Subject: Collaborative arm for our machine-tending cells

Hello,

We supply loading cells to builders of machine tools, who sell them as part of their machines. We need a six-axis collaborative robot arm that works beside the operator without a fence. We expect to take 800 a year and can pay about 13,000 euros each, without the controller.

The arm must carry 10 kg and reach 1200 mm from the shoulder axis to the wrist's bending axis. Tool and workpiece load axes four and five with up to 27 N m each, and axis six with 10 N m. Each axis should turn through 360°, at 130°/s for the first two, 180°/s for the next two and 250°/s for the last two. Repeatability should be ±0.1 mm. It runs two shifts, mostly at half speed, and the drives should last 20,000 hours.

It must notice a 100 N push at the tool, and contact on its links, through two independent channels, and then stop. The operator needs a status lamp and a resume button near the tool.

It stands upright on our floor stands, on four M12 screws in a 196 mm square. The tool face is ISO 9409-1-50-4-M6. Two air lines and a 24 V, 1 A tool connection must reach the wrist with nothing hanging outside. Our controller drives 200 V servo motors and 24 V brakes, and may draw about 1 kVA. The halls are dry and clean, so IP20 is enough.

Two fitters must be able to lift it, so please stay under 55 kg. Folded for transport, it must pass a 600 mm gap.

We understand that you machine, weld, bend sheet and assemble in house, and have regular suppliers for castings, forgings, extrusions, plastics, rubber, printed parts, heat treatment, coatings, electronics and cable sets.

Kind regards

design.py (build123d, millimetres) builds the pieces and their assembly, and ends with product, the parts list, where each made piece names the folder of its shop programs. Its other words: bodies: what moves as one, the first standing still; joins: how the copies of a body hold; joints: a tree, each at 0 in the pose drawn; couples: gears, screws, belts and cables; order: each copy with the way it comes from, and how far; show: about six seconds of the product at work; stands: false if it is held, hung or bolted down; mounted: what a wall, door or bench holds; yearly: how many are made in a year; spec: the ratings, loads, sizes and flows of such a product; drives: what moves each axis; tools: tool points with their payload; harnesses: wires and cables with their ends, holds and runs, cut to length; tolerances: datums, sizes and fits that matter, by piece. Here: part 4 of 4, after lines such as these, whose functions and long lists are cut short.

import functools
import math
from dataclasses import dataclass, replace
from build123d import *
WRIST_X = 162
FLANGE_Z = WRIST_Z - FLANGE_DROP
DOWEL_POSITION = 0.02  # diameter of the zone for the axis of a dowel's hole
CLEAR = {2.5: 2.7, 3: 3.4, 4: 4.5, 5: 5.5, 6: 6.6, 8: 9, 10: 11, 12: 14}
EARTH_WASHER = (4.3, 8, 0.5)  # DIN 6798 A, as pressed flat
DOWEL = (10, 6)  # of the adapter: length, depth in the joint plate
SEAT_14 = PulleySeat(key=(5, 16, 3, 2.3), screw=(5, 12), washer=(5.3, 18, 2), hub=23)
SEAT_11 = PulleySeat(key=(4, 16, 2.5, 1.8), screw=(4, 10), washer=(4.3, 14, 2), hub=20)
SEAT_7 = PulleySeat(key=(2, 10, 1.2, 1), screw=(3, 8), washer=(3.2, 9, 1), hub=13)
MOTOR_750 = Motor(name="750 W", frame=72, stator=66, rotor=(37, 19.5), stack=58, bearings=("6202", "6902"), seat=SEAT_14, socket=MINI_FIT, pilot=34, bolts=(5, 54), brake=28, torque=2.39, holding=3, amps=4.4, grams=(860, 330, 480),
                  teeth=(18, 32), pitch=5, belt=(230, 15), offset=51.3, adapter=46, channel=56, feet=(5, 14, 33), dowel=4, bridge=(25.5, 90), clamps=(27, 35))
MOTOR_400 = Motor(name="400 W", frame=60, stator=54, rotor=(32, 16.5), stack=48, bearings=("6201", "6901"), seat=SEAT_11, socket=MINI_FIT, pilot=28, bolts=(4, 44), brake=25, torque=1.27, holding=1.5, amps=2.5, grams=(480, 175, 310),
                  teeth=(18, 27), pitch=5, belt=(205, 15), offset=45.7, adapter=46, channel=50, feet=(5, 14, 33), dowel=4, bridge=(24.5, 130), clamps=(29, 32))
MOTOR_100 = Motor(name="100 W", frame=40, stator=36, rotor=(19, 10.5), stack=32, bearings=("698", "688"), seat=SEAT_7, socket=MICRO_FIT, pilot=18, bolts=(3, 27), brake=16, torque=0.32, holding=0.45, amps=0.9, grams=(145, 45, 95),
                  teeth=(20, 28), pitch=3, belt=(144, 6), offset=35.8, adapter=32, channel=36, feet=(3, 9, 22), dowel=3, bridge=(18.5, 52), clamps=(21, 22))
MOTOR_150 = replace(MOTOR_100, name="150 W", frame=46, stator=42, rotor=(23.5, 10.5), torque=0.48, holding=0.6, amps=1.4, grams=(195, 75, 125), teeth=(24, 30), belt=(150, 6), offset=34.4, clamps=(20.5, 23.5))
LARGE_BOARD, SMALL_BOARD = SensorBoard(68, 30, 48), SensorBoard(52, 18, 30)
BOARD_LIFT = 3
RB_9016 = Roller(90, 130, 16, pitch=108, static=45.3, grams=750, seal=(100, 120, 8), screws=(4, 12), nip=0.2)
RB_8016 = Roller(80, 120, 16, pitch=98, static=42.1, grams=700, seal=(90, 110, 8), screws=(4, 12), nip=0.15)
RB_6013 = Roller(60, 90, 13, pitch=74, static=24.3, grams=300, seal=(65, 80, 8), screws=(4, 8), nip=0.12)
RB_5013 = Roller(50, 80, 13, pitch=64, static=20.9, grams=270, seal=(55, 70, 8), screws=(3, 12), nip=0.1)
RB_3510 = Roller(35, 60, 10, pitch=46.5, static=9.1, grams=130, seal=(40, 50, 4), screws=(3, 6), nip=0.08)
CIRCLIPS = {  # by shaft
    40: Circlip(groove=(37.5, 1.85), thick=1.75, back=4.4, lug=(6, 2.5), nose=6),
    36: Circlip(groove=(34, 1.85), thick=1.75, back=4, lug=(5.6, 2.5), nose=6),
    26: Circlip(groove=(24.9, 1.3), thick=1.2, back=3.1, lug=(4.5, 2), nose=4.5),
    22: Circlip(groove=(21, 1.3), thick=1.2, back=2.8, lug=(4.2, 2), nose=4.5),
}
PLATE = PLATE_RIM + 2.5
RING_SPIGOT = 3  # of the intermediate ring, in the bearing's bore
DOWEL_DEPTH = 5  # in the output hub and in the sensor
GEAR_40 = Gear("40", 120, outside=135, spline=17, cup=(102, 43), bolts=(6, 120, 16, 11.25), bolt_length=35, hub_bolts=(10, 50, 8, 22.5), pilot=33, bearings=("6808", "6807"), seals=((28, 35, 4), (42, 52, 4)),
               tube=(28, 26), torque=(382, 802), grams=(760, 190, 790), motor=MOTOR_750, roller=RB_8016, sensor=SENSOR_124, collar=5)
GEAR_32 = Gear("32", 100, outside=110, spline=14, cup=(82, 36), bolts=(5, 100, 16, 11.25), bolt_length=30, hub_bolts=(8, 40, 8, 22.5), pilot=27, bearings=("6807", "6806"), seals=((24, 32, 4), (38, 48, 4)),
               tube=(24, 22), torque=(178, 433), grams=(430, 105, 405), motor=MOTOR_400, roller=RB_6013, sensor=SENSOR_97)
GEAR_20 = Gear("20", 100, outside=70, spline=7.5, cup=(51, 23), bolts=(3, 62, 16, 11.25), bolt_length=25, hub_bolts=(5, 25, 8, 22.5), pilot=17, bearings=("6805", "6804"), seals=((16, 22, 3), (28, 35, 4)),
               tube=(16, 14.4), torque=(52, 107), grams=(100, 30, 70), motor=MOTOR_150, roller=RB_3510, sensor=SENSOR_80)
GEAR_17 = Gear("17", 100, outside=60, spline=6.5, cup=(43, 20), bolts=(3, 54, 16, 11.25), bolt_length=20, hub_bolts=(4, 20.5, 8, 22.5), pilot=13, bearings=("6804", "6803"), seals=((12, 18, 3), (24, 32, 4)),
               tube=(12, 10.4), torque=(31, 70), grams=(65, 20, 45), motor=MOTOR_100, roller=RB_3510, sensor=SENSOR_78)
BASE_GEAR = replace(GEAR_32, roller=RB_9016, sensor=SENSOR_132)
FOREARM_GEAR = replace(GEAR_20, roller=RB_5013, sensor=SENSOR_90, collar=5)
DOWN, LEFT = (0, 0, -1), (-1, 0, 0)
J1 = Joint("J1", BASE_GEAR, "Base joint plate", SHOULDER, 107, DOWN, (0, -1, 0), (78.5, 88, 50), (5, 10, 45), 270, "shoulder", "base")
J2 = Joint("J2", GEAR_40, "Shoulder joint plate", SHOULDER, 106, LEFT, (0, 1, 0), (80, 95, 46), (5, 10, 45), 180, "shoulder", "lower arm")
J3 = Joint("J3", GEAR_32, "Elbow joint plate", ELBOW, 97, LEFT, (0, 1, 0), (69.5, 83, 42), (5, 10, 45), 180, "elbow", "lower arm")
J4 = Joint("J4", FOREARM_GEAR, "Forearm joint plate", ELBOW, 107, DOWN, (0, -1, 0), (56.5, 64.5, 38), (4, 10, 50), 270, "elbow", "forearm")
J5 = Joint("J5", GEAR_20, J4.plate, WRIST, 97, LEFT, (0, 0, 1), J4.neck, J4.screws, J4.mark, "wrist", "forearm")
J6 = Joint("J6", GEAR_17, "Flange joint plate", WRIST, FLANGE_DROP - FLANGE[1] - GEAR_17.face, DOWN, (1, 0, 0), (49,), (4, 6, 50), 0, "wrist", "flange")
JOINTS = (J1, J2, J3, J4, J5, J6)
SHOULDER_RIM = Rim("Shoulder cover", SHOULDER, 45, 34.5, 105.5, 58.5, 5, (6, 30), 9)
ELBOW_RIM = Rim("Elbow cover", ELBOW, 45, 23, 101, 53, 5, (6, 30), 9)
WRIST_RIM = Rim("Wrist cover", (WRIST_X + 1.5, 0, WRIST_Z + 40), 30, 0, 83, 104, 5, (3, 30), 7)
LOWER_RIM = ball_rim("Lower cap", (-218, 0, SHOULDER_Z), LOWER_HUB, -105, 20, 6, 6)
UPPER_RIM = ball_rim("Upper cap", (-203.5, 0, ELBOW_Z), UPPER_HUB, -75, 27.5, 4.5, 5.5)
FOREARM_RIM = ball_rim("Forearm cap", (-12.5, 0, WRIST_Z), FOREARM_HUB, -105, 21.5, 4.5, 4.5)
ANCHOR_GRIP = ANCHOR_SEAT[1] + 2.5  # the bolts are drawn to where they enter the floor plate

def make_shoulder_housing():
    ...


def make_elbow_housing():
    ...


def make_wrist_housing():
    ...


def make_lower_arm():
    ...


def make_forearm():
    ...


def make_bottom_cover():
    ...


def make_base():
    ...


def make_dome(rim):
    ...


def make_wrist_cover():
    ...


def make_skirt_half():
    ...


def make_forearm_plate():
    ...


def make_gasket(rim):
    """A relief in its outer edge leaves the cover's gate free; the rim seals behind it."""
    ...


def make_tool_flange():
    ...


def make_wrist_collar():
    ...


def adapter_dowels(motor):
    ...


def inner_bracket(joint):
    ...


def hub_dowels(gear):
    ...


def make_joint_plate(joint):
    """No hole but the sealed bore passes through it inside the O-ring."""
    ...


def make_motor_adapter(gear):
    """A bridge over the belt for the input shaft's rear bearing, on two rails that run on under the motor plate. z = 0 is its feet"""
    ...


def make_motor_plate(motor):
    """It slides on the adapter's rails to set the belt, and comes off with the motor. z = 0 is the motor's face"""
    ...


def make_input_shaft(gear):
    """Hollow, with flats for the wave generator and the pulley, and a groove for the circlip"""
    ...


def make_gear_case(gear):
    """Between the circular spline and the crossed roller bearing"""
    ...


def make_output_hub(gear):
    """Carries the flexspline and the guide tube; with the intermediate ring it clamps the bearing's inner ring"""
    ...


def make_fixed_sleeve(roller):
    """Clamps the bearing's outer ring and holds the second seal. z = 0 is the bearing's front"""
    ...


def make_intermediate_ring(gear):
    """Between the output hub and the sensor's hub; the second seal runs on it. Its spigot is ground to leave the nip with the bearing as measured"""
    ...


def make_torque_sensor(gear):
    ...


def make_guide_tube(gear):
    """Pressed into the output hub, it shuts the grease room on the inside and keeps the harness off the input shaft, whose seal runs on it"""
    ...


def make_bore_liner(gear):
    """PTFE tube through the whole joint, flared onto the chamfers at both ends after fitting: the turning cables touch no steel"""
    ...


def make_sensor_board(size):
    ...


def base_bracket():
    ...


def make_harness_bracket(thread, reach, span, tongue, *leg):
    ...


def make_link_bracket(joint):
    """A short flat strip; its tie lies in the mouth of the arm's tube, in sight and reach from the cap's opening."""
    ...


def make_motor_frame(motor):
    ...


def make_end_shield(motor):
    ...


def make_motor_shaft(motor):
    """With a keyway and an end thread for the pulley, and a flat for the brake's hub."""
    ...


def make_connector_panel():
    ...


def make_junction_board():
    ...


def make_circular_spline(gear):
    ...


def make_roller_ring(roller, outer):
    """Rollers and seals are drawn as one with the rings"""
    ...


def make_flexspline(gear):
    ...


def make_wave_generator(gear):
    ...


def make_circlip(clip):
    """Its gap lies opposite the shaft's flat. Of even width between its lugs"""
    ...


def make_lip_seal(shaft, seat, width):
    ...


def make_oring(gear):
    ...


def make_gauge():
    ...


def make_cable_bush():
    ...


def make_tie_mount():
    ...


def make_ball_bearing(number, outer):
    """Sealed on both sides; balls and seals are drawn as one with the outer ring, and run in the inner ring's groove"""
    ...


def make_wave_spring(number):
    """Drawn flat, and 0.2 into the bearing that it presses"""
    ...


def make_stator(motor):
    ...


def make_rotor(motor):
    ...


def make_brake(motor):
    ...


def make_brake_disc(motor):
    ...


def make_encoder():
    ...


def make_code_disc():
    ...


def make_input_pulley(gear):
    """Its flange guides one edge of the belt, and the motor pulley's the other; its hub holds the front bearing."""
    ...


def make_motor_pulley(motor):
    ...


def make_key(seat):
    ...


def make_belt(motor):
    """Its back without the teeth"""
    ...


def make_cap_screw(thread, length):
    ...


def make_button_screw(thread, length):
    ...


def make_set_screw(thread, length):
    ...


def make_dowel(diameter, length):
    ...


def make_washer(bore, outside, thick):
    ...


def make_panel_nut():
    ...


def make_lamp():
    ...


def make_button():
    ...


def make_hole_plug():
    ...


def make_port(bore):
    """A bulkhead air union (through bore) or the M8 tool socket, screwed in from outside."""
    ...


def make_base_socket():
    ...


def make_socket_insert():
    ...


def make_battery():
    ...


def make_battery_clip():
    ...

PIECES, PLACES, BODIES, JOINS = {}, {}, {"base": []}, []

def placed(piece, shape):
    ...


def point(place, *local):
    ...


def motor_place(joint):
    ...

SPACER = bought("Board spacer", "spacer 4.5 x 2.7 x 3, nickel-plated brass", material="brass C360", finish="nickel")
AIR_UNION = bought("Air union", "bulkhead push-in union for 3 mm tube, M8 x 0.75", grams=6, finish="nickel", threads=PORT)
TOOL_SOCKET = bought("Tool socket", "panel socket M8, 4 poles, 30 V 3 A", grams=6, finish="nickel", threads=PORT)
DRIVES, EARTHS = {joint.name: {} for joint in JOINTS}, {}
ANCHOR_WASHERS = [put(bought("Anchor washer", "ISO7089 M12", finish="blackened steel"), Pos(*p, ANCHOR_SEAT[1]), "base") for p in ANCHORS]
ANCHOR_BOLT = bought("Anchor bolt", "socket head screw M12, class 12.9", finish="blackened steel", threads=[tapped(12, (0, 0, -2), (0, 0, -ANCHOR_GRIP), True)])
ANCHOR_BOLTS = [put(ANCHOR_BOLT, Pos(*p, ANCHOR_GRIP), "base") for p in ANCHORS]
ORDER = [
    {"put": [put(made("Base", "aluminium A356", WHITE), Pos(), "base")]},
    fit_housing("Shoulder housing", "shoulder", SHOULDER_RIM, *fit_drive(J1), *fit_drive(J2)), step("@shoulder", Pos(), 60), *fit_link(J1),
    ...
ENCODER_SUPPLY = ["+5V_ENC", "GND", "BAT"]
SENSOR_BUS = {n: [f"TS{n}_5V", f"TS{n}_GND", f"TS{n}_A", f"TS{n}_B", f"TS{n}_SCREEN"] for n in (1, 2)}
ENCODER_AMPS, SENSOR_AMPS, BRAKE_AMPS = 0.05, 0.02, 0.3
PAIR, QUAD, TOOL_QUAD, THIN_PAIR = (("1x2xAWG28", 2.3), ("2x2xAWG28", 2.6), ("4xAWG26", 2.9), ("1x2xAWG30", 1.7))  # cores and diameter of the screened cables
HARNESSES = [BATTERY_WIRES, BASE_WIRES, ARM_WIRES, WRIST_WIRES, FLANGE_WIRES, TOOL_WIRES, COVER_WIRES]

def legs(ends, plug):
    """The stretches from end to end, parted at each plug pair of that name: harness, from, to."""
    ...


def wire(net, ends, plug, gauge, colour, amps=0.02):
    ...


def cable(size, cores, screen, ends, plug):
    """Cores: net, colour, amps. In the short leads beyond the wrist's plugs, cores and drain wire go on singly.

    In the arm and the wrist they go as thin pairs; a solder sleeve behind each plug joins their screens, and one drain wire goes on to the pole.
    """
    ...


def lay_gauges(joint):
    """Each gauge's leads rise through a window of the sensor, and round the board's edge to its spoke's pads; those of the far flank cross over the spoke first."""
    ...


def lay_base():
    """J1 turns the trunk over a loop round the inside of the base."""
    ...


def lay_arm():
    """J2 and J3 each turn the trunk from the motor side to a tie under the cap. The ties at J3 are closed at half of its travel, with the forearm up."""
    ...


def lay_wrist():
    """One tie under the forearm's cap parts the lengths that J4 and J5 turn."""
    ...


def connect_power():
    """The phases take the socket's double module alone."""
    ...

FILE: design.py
def connect_signals():
    for net, colour in (("CELL", "red"), ("GND", "black")):
        wire(net, ["battery", "cell"], None, 26, colour, 0.001)
    for net, colour in (("+5V", "red"), ("GND", "black")):
        wire(net, ["socket", "supply"], None, 24, colour, 6 * ENCODER_AMPS)
    for net, colour in zip(ENCODER_SUPPLY, ("red", "black", "orange")):
        amps = 0.001 if net == "BAT" else ENCODER_AMPS
        wire(net, ["encoders", "Arm_feedback"], None, 28, colour, 4 * amps)
        for feed, first, second in (("encoders", J1, J2), ("Arm_feedback", J3, J4), ("Arm_feedback", J5, J6)):
            wire(net, [feed, f"{first.name}_encoder", f"{second.name}_encoder"], "feedback", 28, colour, 2 * amps)
    for joint in JOINTS:
        cable(PAIR, [(f"{joint.name}_ENC_A", "white", 0.02), (f"{joint.name}_ENC_B", "blue", 0.02)], f"{joint.housing.upper()}_SCREEN", ["socket", f"{joint.name}_encoder"], "feedback")
    for n, plug in ((1, "feedback"), (2, "service")):
        stops = ["socket", *(f"{name}_sensor_{n}" for name in DRIVES)]
        for k in range(len(JOINTS)):
            amps = round((len(JOINTS) - k) * SENSOR_AMPS, 2)
            cable(QUAD, list(zip(SENSOR_BUS[n], ("red", "black", "white", "blue"), (amps, amps, 0.02, 0.02))), SENSOR_BUS[n][-1], stops[k:k + 2], plug)
    cable(TOOL_QUAD, [("TOOL_24V", "brown", 1), ("TOOL_0V", "blue", 1), ("TOOL_IN", "white", 0.02), ("TOOL_OUT", "black", 0.5)], "SCREEN", ["socket", "tool"], "service")
    cores = [("LAMP_24V", "orange", 0.02), ("LAMP_0V", "black", 0.02), ("BUTTON_24V", "brown", 0.02), ("BUTTON_IN", "white", 0.02)]
    cable(QUAD, cores, "SCREEN", ["socket", "Cover_service"], "service")
    for net, colour, amps in cores:
        wire(net, ["Cover_service", net.split("_")[0].lower()], None, 28, colour, amps)
    wire("SCREEN", ["Cover_service", "button"], None, 28, "grey", 0)  # to its metal bezel
    for k in (1, 2):
        for harness, start, end in legs([f"air_in_{k}", f"air_out_{k}"], f"air_{k}"):
            harness.cables["air", end] = {"kind": "PU hose 3x2", "d": 3, "from": start, "to": end}


lay_base()
lay_arm()
lay_wrist()
connect_power()
connect_signals()
for axis in JOINTS:
    lay_gauges(axis)

if __name__ == "__main__":
    assembly = Compound(children=[
        *placed("Base", make_base()),  # Base
        *placed("Elbow housing", make_elbow_housing()),  # Elbow housing
        *placed("Forearm", make_forearm()),  # Forearm
        *placed("Lower arm", make_lower_arm()),  # Lower arm
        *placed("Shoulder housing", make_shoulder_housing()),  # Shoulder housing
        *placed("Wrist housing", make_wrist_housing()),  # Wrist housing
        *placed("Adapter bracket M3", make_harness_bracket(*inner_bracket(J4))),  # Adapter bracket M3
        *placed("Adapter bracket M4", make_harness_bracket(*inner_bracket(J1))),  # Adapter bracket M4
        *placed("Base bracket", make_harness_bracket(*base_bracket())),  # Base bracket
        *placed("Base joint plate", make_joint_plate(J1)),  # Base joint plate
        *placed("Bore liner J2", make_bore_liner(J2.gear)),  # Bore liner J2
        *placed("Bore liner J3", make_bore_liner(J3.gear)),  # Bore liner J3
        *placed("Bore liner J4", make_bore_liner(J4.gear)),  # Bore liner J4
        *placed("Bore liner J5", make_bore_liner(J5.gear)),  # Bore liner J5
        *placed("Bottom cover", make_bottom_cover()),  # Bottom cover
        *placed("Connector panel", make_connector_panel()),  # Connector panel
        *placed("Elbow cover", make_dome(ELBOW_RIM)),  # Elbow cover
        *placed("Elbow cover gasket", make_gasket(ELBOW_RIM)),  # Elbow cover gasket
        *placed("Elbow joint plate", make_joint_plate(J3)),  # Elbow joint plate
        *placed("End shield 100 W", make_end_shield(MOTOR_100)),  # End shield 100 W
        *placed("End shield 150 W", make_end_shield(MOTOR_150)),  # End shield 150 W
        *placed("End shield 400 W", make_end_shield(MOTOR_400)),  # End shield 400 W
        *placed("End shield 750 W", make_end_shield(MOTOR_750)),  # End shield 750 W
        *placed("Fixed sleeve 3510", make_fixed_sleeve(RB_3510)),  # Fixed sleeve 3510
        *placed("Fixed sleeve 5013", make_fixed_sleeve(RB_5013)),  # Fixed sleeve 5013
        *placed("Fixed sleeve 6013", make_fixed_sleeve(RB_6013)),  # Fixed sleeve 6013
        *placed("Fixed sleeve 8016", make_fixed_sleeve(RB_8016)),  # Fixed sleeve 8016
        *placed("Fixed sleeve 9016", make_fixed_sleeve(RB_9016)),  # Fixed sleeve 9016
        *placed("Flange joint plate", make_joint_plate(J6)),  # Flange joint plate
        *placed("Forearm cap", make_dome(FOREARM_RIM)),  # Forearm cap
        *placed("Forearm cap gasket", make_gasket(FOREARM_RIM)),  # Forearm cap gasket
        *placed("Forearm joint plate", make_joint_plate(J4)),  # Forearm joint plate
        *placed("Forearm plate", make_forearm_plate()),  # Forearm plate
        *placed("Gear case J1", make_gear_case(BASE_GEAR)),  # Gear case J1
        *placed("Gear case J2", make_gear_case(GEAR_40)),  # Gear case J2
        *placed("Gear case J3", make_gear_case(GEAR_32)),  # Gear case J3
        *placed("Gear case J4", make_gear_case(FOREARM_GEAR)),  # Gear case J4
        *placed("Gear case J5", make_gear_case(GEAR_20)),  # Gear case J5

        *placed("Gear case J6", make_gear_case(GEAR_17)),  # Gear case J6
        *placed("Guide tube 17", make_guide_tube(GEAR_17)),  # Guide tube 17
        *placed("Guide tube 20", make_guide_tube(GEAR_20)),  # Guide tube 20
        *placed("Guide tube 32", make_guide_tube(GEAR_32)),  # Guide tube 32
        *placed("Guide tube 40", make_guide_tube(GEAR_40)),  # Guide tube 40
        *placed("Input shaft 17", make_input_shaft(GEAR_17)),  # Input shaft 17
        *placed("Input shaft 20", make_input_shaft(GEAR_20)),  # Input shaft 20
        *placed("Input shaft 32", make_input_shaft(GEAR_32)),  # Input shaft 32
        *placed("Input shaft 40", make_input_shaft(GEAR_40)),  # Input shaft 40
        *placed("Intermediate ring J1", make_intermediate_ring(BASE_GEAR)),  # Intermediate ring J1
        *placed("Intermediate ring J2", make_intermediate_ring(GEAR_40)),  # Intermediate ring J2
        *placed("Intermediate ring J3", make_intermediate_ring(GEAR_32)),  # Intermediate ring J3
        *placed("Intermediate ring J4", make_intermediate_ring(FOREARM_GEAR)),  # Intermediate ring J4
        *placed("Intermediate ring J5", make_intermediate_ring(GEAR_20)),  # Intermediate ring J5
        *placed("Intermediate ring J6", make_intermediate_ring(GEAR_17)),  # Intermediate ring J6
        *placed("Junction board", make_junction_board()),  # Junction board
        *placed("Link bracket M4", make_link_bracket(J5)),  # Link bracket M4
        *placed("Link bracket M5", make_link_bracket(J3)),  # Link bracket M5
        *placed("Link bracket M6", make_link_bracket(J2)),  # Link bracket M6
        *placed("Lower cap", make_dome(LOWER_RIM)),  # Lower cap
        *placed("Lower cap gasket", make_gasket(LOWER_RIM)),  # Lower cap gasket
        *placed("Motor adapter 17", make_motor_adapter(GEAR_17)),  # Motor adapter 17
        *placed("Motor adapter 20", make_motor_adapter(GEAR_20)),  # Motor adapter 20
        *placed("Motor adapter 32", make_motor_adapter(GEAR_32)),  # Motor adapter 32
        *placed("Motor adapter 40", make_motor_adapter(GEAR_40)),  # Motor adapter 40
        *placed("Motor frame 100 W", make_motor_frame(MOTOR_100)),  # Motor frame 100 W
        *placed("Motor frame 150 W", make_motor_frame(MOTOR_150)),  # Motor frame 150 W
        *placed("Motor frame 400 W", make_motor_frame(MOTOR_400)),  # Motor frame 400 W
        *placed("Motor frame 750 W", make_motor_frame(MOTOR_750)),  # Motor frame 750 W
        *placed("Motor plate 100 W", make_motor_plate(MOTOR_100)),  # Motor plate 100 W
        *placed("Motor plate 150 W", make_motor_plate(MOTOR_150)),  # Motor plate 150 W
        *placed("Motor plate 400 W", make_motor_plate(MOTOR_400)),  # Motor plate 400 W
        *placed("Motor plate 750 W", make_motor_plate(MOTOR_750)),  # Motor plate 750 W
        *placed("Motor shaft 100 W", make_motor_shaft(MOTOR_100)),  # Motor shaft 100 W
        *placed("Motor shaft 400 W", make_motor_shaft(MOTOR_400)),  # Motor shaft 400 W
        *placed("Motor shaft 750 W", make_motor_shaft(MOTOR_750)),  # Motor shaft 750 W
        *placed("Output hub J1", make_output_hub(BASE_GEAR)),  # Output hub J1
        *placed("Output hub J2", make_output_hub(GEAR_40)),  # Output hub J2
        *placed("Output hub J3", make_output_hub(GEAR_32)),  # Output hub J3
        *placed("Output hub J4", make_output_hub(FOREARM_GEAR)),  # Output hub J4
        *placed("Output hub J5", make_output_hub(GEAR_20)),  # Output hub J5
        *placed("Output hub J6", make_output_hub(GEAR_17)),  # Output hub J6
        *placed("Sensor board 52", make_sensor_board(SMALL_BOARD)),  # Sensor board 52
        *placed("Sensor board 68", make_sensor_board(LARGE_BOARD)),  # Sensor board 68
        *placed("Shoulder cover", make_dome(SHOULDER_RIM)),  # Shoulder cover
        *placed("Shoulder cover gasket", make_gasket(SHOULDER_RIM)),  # Shoulder cover gasket
        *placed("Shoulder joint plate", make_joint_plate(J2)),  # Shoulder joint plate
        *placed("Skirt half", make_skirt_half()),  # Skirt half
        *placed("Tool flange", make_tool_flange()),  # Tool flange
        *placed("Torque sensor 78", make_torque_sensor(GEAR_17)),  # Torque sensor 78
        *placed("Torque sensor 80", make_torque_sensor(GEAR_20)),  # Torque sensor 80
        *placed("Torque sensor 90", make_torque_sensor(FOREARM_GEAR)),  # Torque sensor 90
        *placed("Torque sensor 97", make_torque_sensor(GEAR_32)),  # Torque sensor 97
        *placed("Torque sensor 124", make_torque_sensor(GEAR_40)),  # Torque sensor 124
        *placed("Torque sensor 132", make_torque_sensor(BASE_GEAR)),  # Torque sensor 132
        *placed("Upper cap", make_dome(UPPER_RIM)),  # Upper cap
        *placed("Upper cap gasket", make_gasket(UPPER_RIM)),  # Upper cap gasket
        *placed("Wrist bracket", make_harness_bracket(*inner_bracket(J5))),  # Wrist bracket
        *placed("Wrist collar", make_wrist_collar()),  # Wrist collar
        *placed("Wrist cover", make_wrist_cover()),  # Wrist cover
        *placed("Wrist cover gasket", make_gasket(WRIST_RIM)),  # Wrist cover gasket
        *placed("Air union", make_port(2)),  # Air union
        *placed("Anchor bolt", make_cap_screw(12, ANCHOR_GRIP)),  # Anchor bolt
        *placed("Anchor washer", make_washer(13, 24, 2.5)),  # Anchor washer
        *placed("Base socket", make_base_socket()),  # Base socket
        *placed("Base socket insert", make_socket_insert()),  # Base socket insert
        *placed("Battery", make_battery()),  # Battery
        *placed("Battery clip", make_battery_clip()),  # Battery clip
        *placed("Bearing 688 inner ring", make_ball_bearing("688", outer=False)),  # Bearing 688 inner ring
        *placed("Bearing 688 outer ring", make_ball_bearing("688", outer=True)),  # Bearing 688 outer ring
        *placed("Bearing 698 inner ring", make_ball_bearing("698", outer=False)),  # Bearing 698 inner ring
        *placed("Bearing 698 outer ring", make_ball_bearing("698", outer=True)),  # Bearing 698 outer ring
        *placed("Bearing 6201 inner ring", make_ball_bearing("6201", outer=False)),  # Bearing 6201 inner ring
        *placed("Bearing 6201 outer ring", make_ball_bearing("6201", outer=True)),  # Bearing 6201 outer ring
        *placed("Bearing 6202 inner ring", make_ball_bearing("6202", outer=False)),  # Bearing 6202 inner ring
        *placed("Bearing 6202 outer ring", make_ball_bearing("6202", outer=True)),  # Bearing 6202 outer ring
        *placed("Bearing 6803 inner ring", make_ball_bearing("6803", outer=False)),  # Bearing 6803 inner ring
        *placed("Bearing 6803 outer ring", make_ball_bearing("6803", outer=True)),  # Bearing 6803 outer ring
        *placed("Bearing 6804 inner ring", make_ball_bearing("6804", outer=False)),  # Bearing 6804 inner ring
        *placed("Bearing 6804 outer ring", make_ball_bearing("6804", outer=True)),  # Bearing 6804 outer ring
        *placed("Bearing 6805 inner ring", make_ball_bearing("6805", outer=False)),  # Bearing 6805 inner ring
        *placed("Bearing 6805 outer ring", make_ball_bearing("6805", outer=True)),  # Bearing 6805 outer ring
        *placed("Bearing 6806 inner ring", make_ball_bearing("6806", outer=False)),  # Bearing 6806 inner ring
        *placed("Bearing 6806 outer ring", make_ball_bearing("6806", outer=True)),  # Bearing 6806 outer ring
        *placed("Bearing 6807 inner ring", make_ball_bearing("6807", outer=False)),  # Bearing 6807 inner ring
        *placed("Bearing 6807 outer ring", make_ball_bearing("6807", outer=True)),  # Bearing 6807 outer ring
        *placed("Bearing 6808 inner ring", make_ball_bearing("6808", outer=False)),  # Bearing 6808 inner ring
        *placed("Bearing 6808 outer ring", make_ball_bearing("6808", outer=True)),  # Bearing 6808 outer ring
        *placed("Bearing 6901 inner ring", make_ball_bearing("6901", outer=False)),  # Bearing 6901 inner ring
        *placed("Bearing 6901 outer ring", make_ball_bearing("6901", outer=True)),  # Bearing 6901 outer ring
        *placed("Bearing 6902 inner ring", make_ball_bearing("6902", outer=False)),  # Bearing 6902 inner ring
        *placed("Bearing 6902 outer ring", make_ball_bearing("6902", outer=True)),  # Bearing 6902 outer ring
        *placed("Belt 144", make_belt(MOTOR_100)),  # Belt 144
        *placed("Belt 150", make_belt(MOTOR_150)),  # Belt 150
        *placed("Belt 205", make_belt(MOTOR_400)),  # Belt 205
        *placed("Belt 230", make_belt(MOTOR_750)),  # Belt 230
        *placed("Board spacer", make_washer(CLEAR[2.5], 4.5, BOARD_LIFT)),  # Board spacer
        *placed("Brake 100 W", make_brake(MOTOR_100)),  # Brake 100 W
        *placed("Brake 150 W", make_brake(MOTOR_150)),  # Brake 150 W
        *placed("Brake 400 W", make_brake(MOTOR_400)),  # Brake 400 W
        *placed("Brake 750 W", make_brake(MOTOR_750)),  # Brake 750 W
        *placed("Brake disc 100 W", make_brake_disc(MOTOR_100)),  # Brake disc 100 W
        *placed("Brake disc 150 W", make_brake_disc(MOTOR_150)),  # Brake disc 150 W
        *placed("Brake disc 400 W", make_brake_disc(MOTOR_400)),  # Brake disc 400 W
        *placed("Brake disc 750 W", make_brake_disc(MOTOR_750)),  # Brake disc 750 W
        *placed("Cable bush", make_cable_bush()),  # Cable bush
        *placed("Circlip 22", make_circlip(CIRCLIPS[22])),  # Circlip 22
        *placed("Circlip 26", make_circlip(CIRCLIPS[26])),  # Circlip 26
        *placed("Circlip 36", make_circlip(CIRCLIPS[36])),  # Circlip 36
        *placed("Circlip 40", make_circlip(CIRCLIPS[40])),  # Circlip 40
        *placed("Circular spline 17", make_circular_spline(GEAR_17)),  # Circular spline 17
        *placed("Circular spline 20", make_circular_spline(GEAR_20)),  # Circular spline 20
        *placed("Circular spline 32", make_circular_spline(GEAR_32)),  # Circular spline 32
        *placed("Circular spline 40", make_circular_spline(GEAR_40)),  # Circular spline 40
        *placed("Crossed roller inner ring 3510", make_roller_ring(RB_3510, outer=False)),  # Crossed roller inner ring 3510
        *placed("Crossed roller inner ring 5013", make_roller_ring(RB_5013, outer=False)),  # Crossed roller inner ring 5013
        *placed("Crossed roller inner ring 6013", make_roller_ring(RB_6013, outer=False)),  # Crossed roller inner ring 6013
        *placed("Crossed roller inner ring 8016", make_roller_ring(RB_8016, outer=False)),  # Crossed roller inner ring 8016
        *placed("Crossed roller inner ring 9016", make_roller_ring(RB_9016, outer=False)),  # Crossed roller inner ring 9016
        *placed("Crossed roller outer ring 3510", make_roller_ring(RB_3510, outer=True)),  # Crossed roller outer ring 3510
        *placed("Crossed roller outer ring 5013", make_roller_ring(RB_5013, outer=True)),  # Crossed roller outer ring 5013
        *placed("Crossed roller outer ring 6013", make_roller_ring(RB_6013, outer=True)),  # Crossed roller outer ring 6013
        *placed("Crossed roller outer ring 8016", make_roller_ring(RB_8016, outer=True)),  # Crossed roller outer ring 8016
        *placed("Crossed roller outer ring 9016", make_roller_ring(RB_9016, outer=True)),  # Crossed roller outer ring 9016
        *placed("Dowel 3x8", make_dowel(3, 8)),  # Dowel 3x8
        *placed("Dowel 3x10", make_dowel(3, 10)),  # Dowel 3x10
        *placed("Dowel 3x20", make_dowel(3, 20)),  # Dowel 3x20
        *placed("Dowel 3x24", make_dowel(3, 24)),  # Dowel 3x24
        *placed("Dowel 4x10", make_dowel(4, 10)),  # Dowel 4x10
        *placed("Dowel 4x24", make_dowel(4, 24)),  # Dowel 4x24
        *placed("Earth washer", make_washer(*EARTH_WASHER)),  # Earth washer
        *placed("Encoder", make_encoder()),  # Encoder
        *placed("Encoder disc", make_code_disc()),  # Encoder disc
        *placed("Flexspline 17", make_flexspline(GEAR_17)),  # Flexspline 17
        *placed("Flexspline 20", make_flexspline(GEAR_20)),  # Flexspline 20
        *placed("Flexspline 32", make_flexspline(GEAR_32)),  # Flexspline 32
        *placed("Flexspline 40", make_flexspline(GEAR_40)),  # Flexspline 40
        *placed("Hole plug", make_hole_plug()),  # Hole plug
        *placed("Input pulley 17", make_input_pulley(GEAR_17)),  # Input pulley 17
        *placed("Input pulley 20", make_input_pulley(GEAR_20)),  # Input pulley 20
        *placed("Input pulley 32", make_input_pulley(GEAR_32)),  # Input pulley 32
        *placed("Input pulley 40", make_input_pulley(GEAR_40)),  # Input pulley 40
        *placed("Key 2x10", make_key(SEAT_7)),  # Key 2x10
        *placed("Key 4x16", make_key(SEAT_11)),  # Key 4x16
        *placed("Key 5x16", make_key(SEAT_14)),  # Key 5x16
        *placed("Lamp", make_lamp()),  # Lamp
        *placed("Lip seal 12x18", make_lip_seal(*GEAR_17.seals[0])),  # Lip seal 12x18
        *placed("Lip seal 16x22", make_lip_seal(*GEAR_20.seals[0])),  # Lip seal 16x22
        *placed("Lip seal 24x32", make_lip_seal(*GEAR_32.seals[0])),  # Lip seal 24x32
        *placed("Lip seal 28x35", make_lip_seal(*GEAR_40.seals[0])),  # Lip seal 28x35
        *placed("Lip seal 38x48", make_lip_seal(*GEAR_32.seals[1])),  # Lip seal 38x48
        *placed("Lip seal 40x50", make_lip_seal(*RB_3510.seal)),  # Lip seal 40x50
        *placed("Lip seal 42x52", make_lip_seal(*GEAR_40.seals[1])),  # Lip seal 42x52
        *placed("Lip seal 55x70", make_lip_seal(*RB_5013.seal)),  # Lip seal 55x70
        *placed("Lip seal 65x80", make_lip_seal(*RB_6013.seal)),  # Lip seal 65x80
        *placed("Lip seal 90x110", make_lip_seal(*RB_8016.seal)),  # Lip seal 90x110
        *placed("Lip seal 100x120", make_lip_seal(*RB_9016.seal)),  # Lip seal 100x120
        *placed("Motor pulley 100 W", make_motor_pulley(MOTOR_100)),  # Motor pulley 100 W
        *placed("Motor pulley 150 W", make_motor_pulley(MOTOR_150)),  # Motor pulley 150 W
        *placed("Motor pulley 400 W", make_motor_pulley(MOTOR_400)),  # Motor pulley 400 W
        *placed("Motor pulley 750 W", make_motor_pulley(MOTOR_750)),  # Motor pulley 750 W
        *placed("Panel nut", make_panel_nut()),  # Panel nut
        *placed("Pulley washer M3", make_washer(*SEAT_7.washer)),  # Pulley washer M3
        *placed("Pulley washer M4", make_washer(*SEAT_11.washer)),  # Pulley washer M4
        *placed("Pulley washer M5", make_washer(*SEAT_14.washer)),  # Pulley washer M5
        *placed("Reducer O-ring 17", make_oring(GEAR_17)),  # Reducer O-ring 17
        *placed("Reducer O-ring 20", make_oring(GEAR_20)),  # Reducer O-ring 20
        *placed("Reducer O-ring 32", make_oring(GEAR_32)),  # Reducer O-ring 32
        *placed("Reducer O-ring 40", make_oring(GEAR_40)),  # Reducer O-ring 40
        *placed("Resume button", make_button()),  # Resume button
        *placed("Rotor 100 W", make_rotor(MOTOR_100)),  # Rotor 100 W
        *placed("Rotor 150 W", make_rotor(MOTOR_150)),  # Rotor 150 W
        *placed("Rotor 400 W", make_rotor(MOTOR_400)),  # Rotor 400 W
        *placed("Rotor 750 W", make_rotor(MOTOR_750)),  # Rotor 750 W
        *placed("Slot washer", make_washer(5.3, 10, 1)),  # Slot washer
        *placed("Stator 100 W", make_stator(MOTOR_100)),  # Stator 100 W
        *placed("Stator 150 W", make_stator(MOTOR_150)),  # Stator 150 W
        *placed("Stator 400 W", make_stator(MOTOR_400)),  # Stator 400 W
        *placed("Stator 750 W", make_stator(MOTOR_750)),  # Stator 750 W
        *placed("Strain gauge", make_gauge()),  # Strain gauge
        *placed("Tie mount", make_tie_mount()),  # Tie mount
        *placed("Tool socket", make_port(0)),  # Tool socket
        *placed("Wave generator 17", make_wave_generator(GEAR_17)),  # Wave generator 17
        *placed("Wave generator 20", make_wave_generator(GEAR_20)),  # Wave generator 20
        *placed("Wave generator 32", make_wave_generator(GEAR_32)),  # Wave generator 32
        *placed("Wave generator 40", make_wave_generator(GEAR_40)),  # Wave generator 40
        *placed("Wave spring 688", make_wave_spring("688")),  # Wave spring 688
        *placed("Wave spring 6901", make_wave_spring("6901")),  # Wave spring 6901
        *placed("Wave spring 6902", make_wave_spring("6902")),  # Wave spring 6902
        *placed("Button screw M2.5x6", make_button_screw(2.5, 6)),  # Button screw M2.5x6
        *placed("Button screw M3x5", make_button_screw(3, 5)),  # Button screw M3x5
        *placed("Button screw M3x8", make_button_screw(3, 8)),  # Button screw M3x8
        *placed("Button screw M4x8", make_button_screw(4, 8)),  # Button screw M4x8
        *placed("Button screw M4x10", make_button_screw(4, 10)),  # Button screw M4x10
        *placed("Cover screw M3x10", make_cap_screw(3, 10)),  # Cover screw M3x10
        *placed("Screw M2.5x8", make_cap_screw(2.5, 8)),  # Screw M2.5x8
        *placed("Screw M2.5x10", make_cap_screw(2.5, 10)),  # Screw M2.5x10
        *placed("Screw M2.5x12", make_cap_screw(2.5, 12)),  # Screw M2.5x12
        *placed("Screw M2.5x16", make_cap_screw(2.5, 16)),  # Screw M2.5x16
        *placed("Screw M3x8", make_cap_screw(3, 8)),  # Screw M3x8
        *placed("Screw M3x10", make_cap_screw(3, 10)),  # Screw M3x10
        *placed("Screw M3x12", make_cap_screw(3, 12)),  # Screw M3x12
        *placed("Screw M3x16", make_cap_screw(3, 16)),  # Screw M3x16
        *placed("Screw M3x20", make_cap_screw(3, 20)),  # Screw M3x20
        *placed("Screw M3x25", make_cap_screw(3, 25)),  # Screw M3x25
        *placed("Screw M4x8", make_cap_screw(4, 8)),  # Screw M4x8
        *placed("Screw M4x10", make_cap_screw(4, 10)),  # Screw M4x10
        *placed("Screw M4x12", make_cap_screw(4, 12)),  # Screw M4x12
        *placed("Screw M4x16", make_cap_screw(4, 16)),  # Screw M4x16
        *placed("Screw M4x20", make_cap_screw(4, 20)),  # Screw M4x20
        *placed("Screw M4x25", make_cap_screw(4, 25)),  # Screw M4x25
        *placed("Screw M4x30", make_cap_screw(4, 30)),  # Screw M4x30
        *placed("Screw M5x12", make_cap_screw(5, 12)),  # Screw M5x12
        *placed("Screw M5x16", make_cap_screw(5, 16)),  # Screw M5x16
        *placed("Screw M5x20", make_cap_screw(5, 20)),  # Screw M5x20
        *placed("Screw M5x25", make_cap_screw(5, 25)),  # Screw M5x25
        *placed("Screw M5x30", make_cap_screw(5, 30)),  # Screw M5x30
        *placed("Screw M5x35", make_cap_screw(5, 35)),  # Screw M5x35
        *placed("Screw M5x45", make_cap_screw(5, 45)),  # Screw M5x45
        *placed("Screw M6x25", make_cap_screw(6, 25)),  # Screw M6x25
        *placed("Screw M6x30", make_cap_screw(6, 30)),  # Screw M6x30
        *placed("Screw M6x35", make_cap_screw(6, 35)),  # Screw M6x35
        *placed("Screw M8x45", make_cap_screw(8, 45)),  # Screw M8x45
        *placed("Screw M8x50", make_cap_screw(8, 50)),  # Screw M8x50
        *placed("Screw M10x50", make_cap_screw(10, 50)),  # Screw M10x50
        *placed("Set screw M4x6", make_set_screw(4, 6)),  # Set screw M4x6
    ])

# name, moving link, parent link, axis, range, degrees a second
AXES = [(J1, "shoulder", "base", (0, 0, 1), (-180, 180), 130), (J2, "lower arm", "shoulder", (1, 0, 0), (-180, 180), 130), (J3, "elbow", "lower arm", LEFT, (-5, 355), 180),
        (J4, "forearm", "elbow", DOWN, (-180, 180), 180), (J5, "wrist", "forearm", LEFT, (-180, 180), 250), (J6, "flange", "wrist", DOWN, (-180, 180), 250)]
EFFICIENCY = 0.7  # of belt and reducer together


def hinges(joint, moves, on, axis, travel, speed):
    hinge = lambda name, on, moves, place, axis: {"name": name, "type": "hinge", "on": on, "moves": moves, "at": point(place, 0, 0, 0), "axis": list(axis)}
    at, name = joint.plane().location, joint.name
    return [{**hinge(name, on, moves, at * Pos(0, 0, joint.gear.length - joint.gear.roller.width / 2), axis), "range": list(travel)},
            hinge(f"{name} input", joint.housing, f"{name} input", at * Pos(0, 0, -PLATE), joint.out), hinge(f"{name} rotor", joint.housing, f"{name} rotor", motor_place(joint), joint.out)]


def couples(joint, moves, on, axis, travel, speed):
    copies, name = DRIVES[joint.name], joint.name
    sense = Vector(axis).dot(Vector(joint.out)) * (1 if moves == joint.output else -1)
    return [{"follows": f"{name} input", "drive": name, "ratio": -sense * joint.gear.ratio, "between": [copies["cam"], copies["cup"]], "unit": True},
            {"follows": f"{name} rotor", "drive": f"{name} input", "between": [copies["pulley"], copies["wheel"]], "belt": copies["belt"]}]


def drive(joint, moves, on, axis, travel, speed):
    """The lesser of what the motor gives and what the reducer bears."""
    gear, motor, copies = joint.gear, joint.gear.motor, DRIVES[joint.name]
    torque = motor.torque * motor.teeth[1] / motor.teeth[0] * gear.ratio * EFFICIENCY
    return {"joint": joint.name, "by": [copies["stator"], copies["rotor"]], "rated": int(min(torque, gear.torque[0])), "peak": int(min(3 * torque, gear.torque[1])), "speed": speed, "brake": True}


def dowel_holes(joint):
    """Both dowels of a pair must enter: their holes are spotted, drilled and reamed in one clamping, and gauged for position."""
    gear, motor = joint.gear, joint.gear.motor
    pairs = {joint.plate: (adapter_dowels(motor), DOWEL[1] / 2 - PLATE, motor.dowel),
             f"Motor adapter {gear.name}": (adapter_dowels(motor), -motor.adapter_height / 2, motor.dowel_slip),
             f"Output hub {joint.name}": (hub_dowels(gear), gear.length - RING_SPIGOT - DOWEL_DEPTH / 2, motor.dowel),
             f"Intermediate ring {joint.name}": (hub_dowels(gear), gear.roller.ring / 2, motor.dowel_slip),
             f"Torque sensor {gear.sensor.rim[0]}": (hub_dowels(gear), gear.sensor.thick / 2, motor.dowel_slip)}
    return {piece: {"features": [{"at": [x, y, z], "d": size, "size": "H7", "position": DOWEL_POSITION} for x, y in pair]} for piece, (pair, z, size) in pairs.items()}


product = {
    "name": "Six-axis collaborative robot arm, 10 kg",
    "yearly": 800,
    "pieces": PIECES,
    "bodies": BODIES,
    "joins": JOINS,
    "joints": [hinge for axis in AXES for hinge in hinges(*axis)],
    "couples": [couple for axis in AXES for couple in couples(*axis)],
    "drives": [drive(*axis) for axis in AXES],
    "tools": [{"on": "Tool flange-1", "at": [WRIST_X, 0, FLANGE_Z], "payload_kg": 10}],
    "harnesses": [harness.listed() for harness in HARNESSES],
    "tolerances": {piece: bands for joint in JOINTS for piece, bands in dowel_holes(joint).items()},
    "order": ORDER,
    "show": [
        {"move": {"J1": -45, "J2": 10, "J3": 85, "J5": -75}, "seconds": 1.2},
        {"move": {"J2": 35, "J3": 75, "J5": -40, "J6": -90}, "seconds": 0.9},
        {"move": {"J2": 5, "J3": 95, "J5": -90}, "seconds": 0.8},
        {"move": {"J1": 75, "J4": 90, "J5": -45, "J6": 100}, "seconds": 1.5},
        {"move": {"J2": 40, "J3": 135, "J5": -10}, "seconds": 0.9},
        {"move": {"J1": 0, "J2": 0, "J3": 90, "J4": 0, "J5": 0, "J6": 0}, "seconds": 1.1},
        {"move": {"J3": 0}, "seconds": 0.9},
    ],
    "stands": False,
    "mounted": ["Base-1", *ANCHOR_BOLTS],
    "spec": {"grams": 47000, "size": [536, None, None], "volts": 200, "watts": 1000, "ip": 20, "mates": [["Tool flange-1", "PCD 50"]]},
}
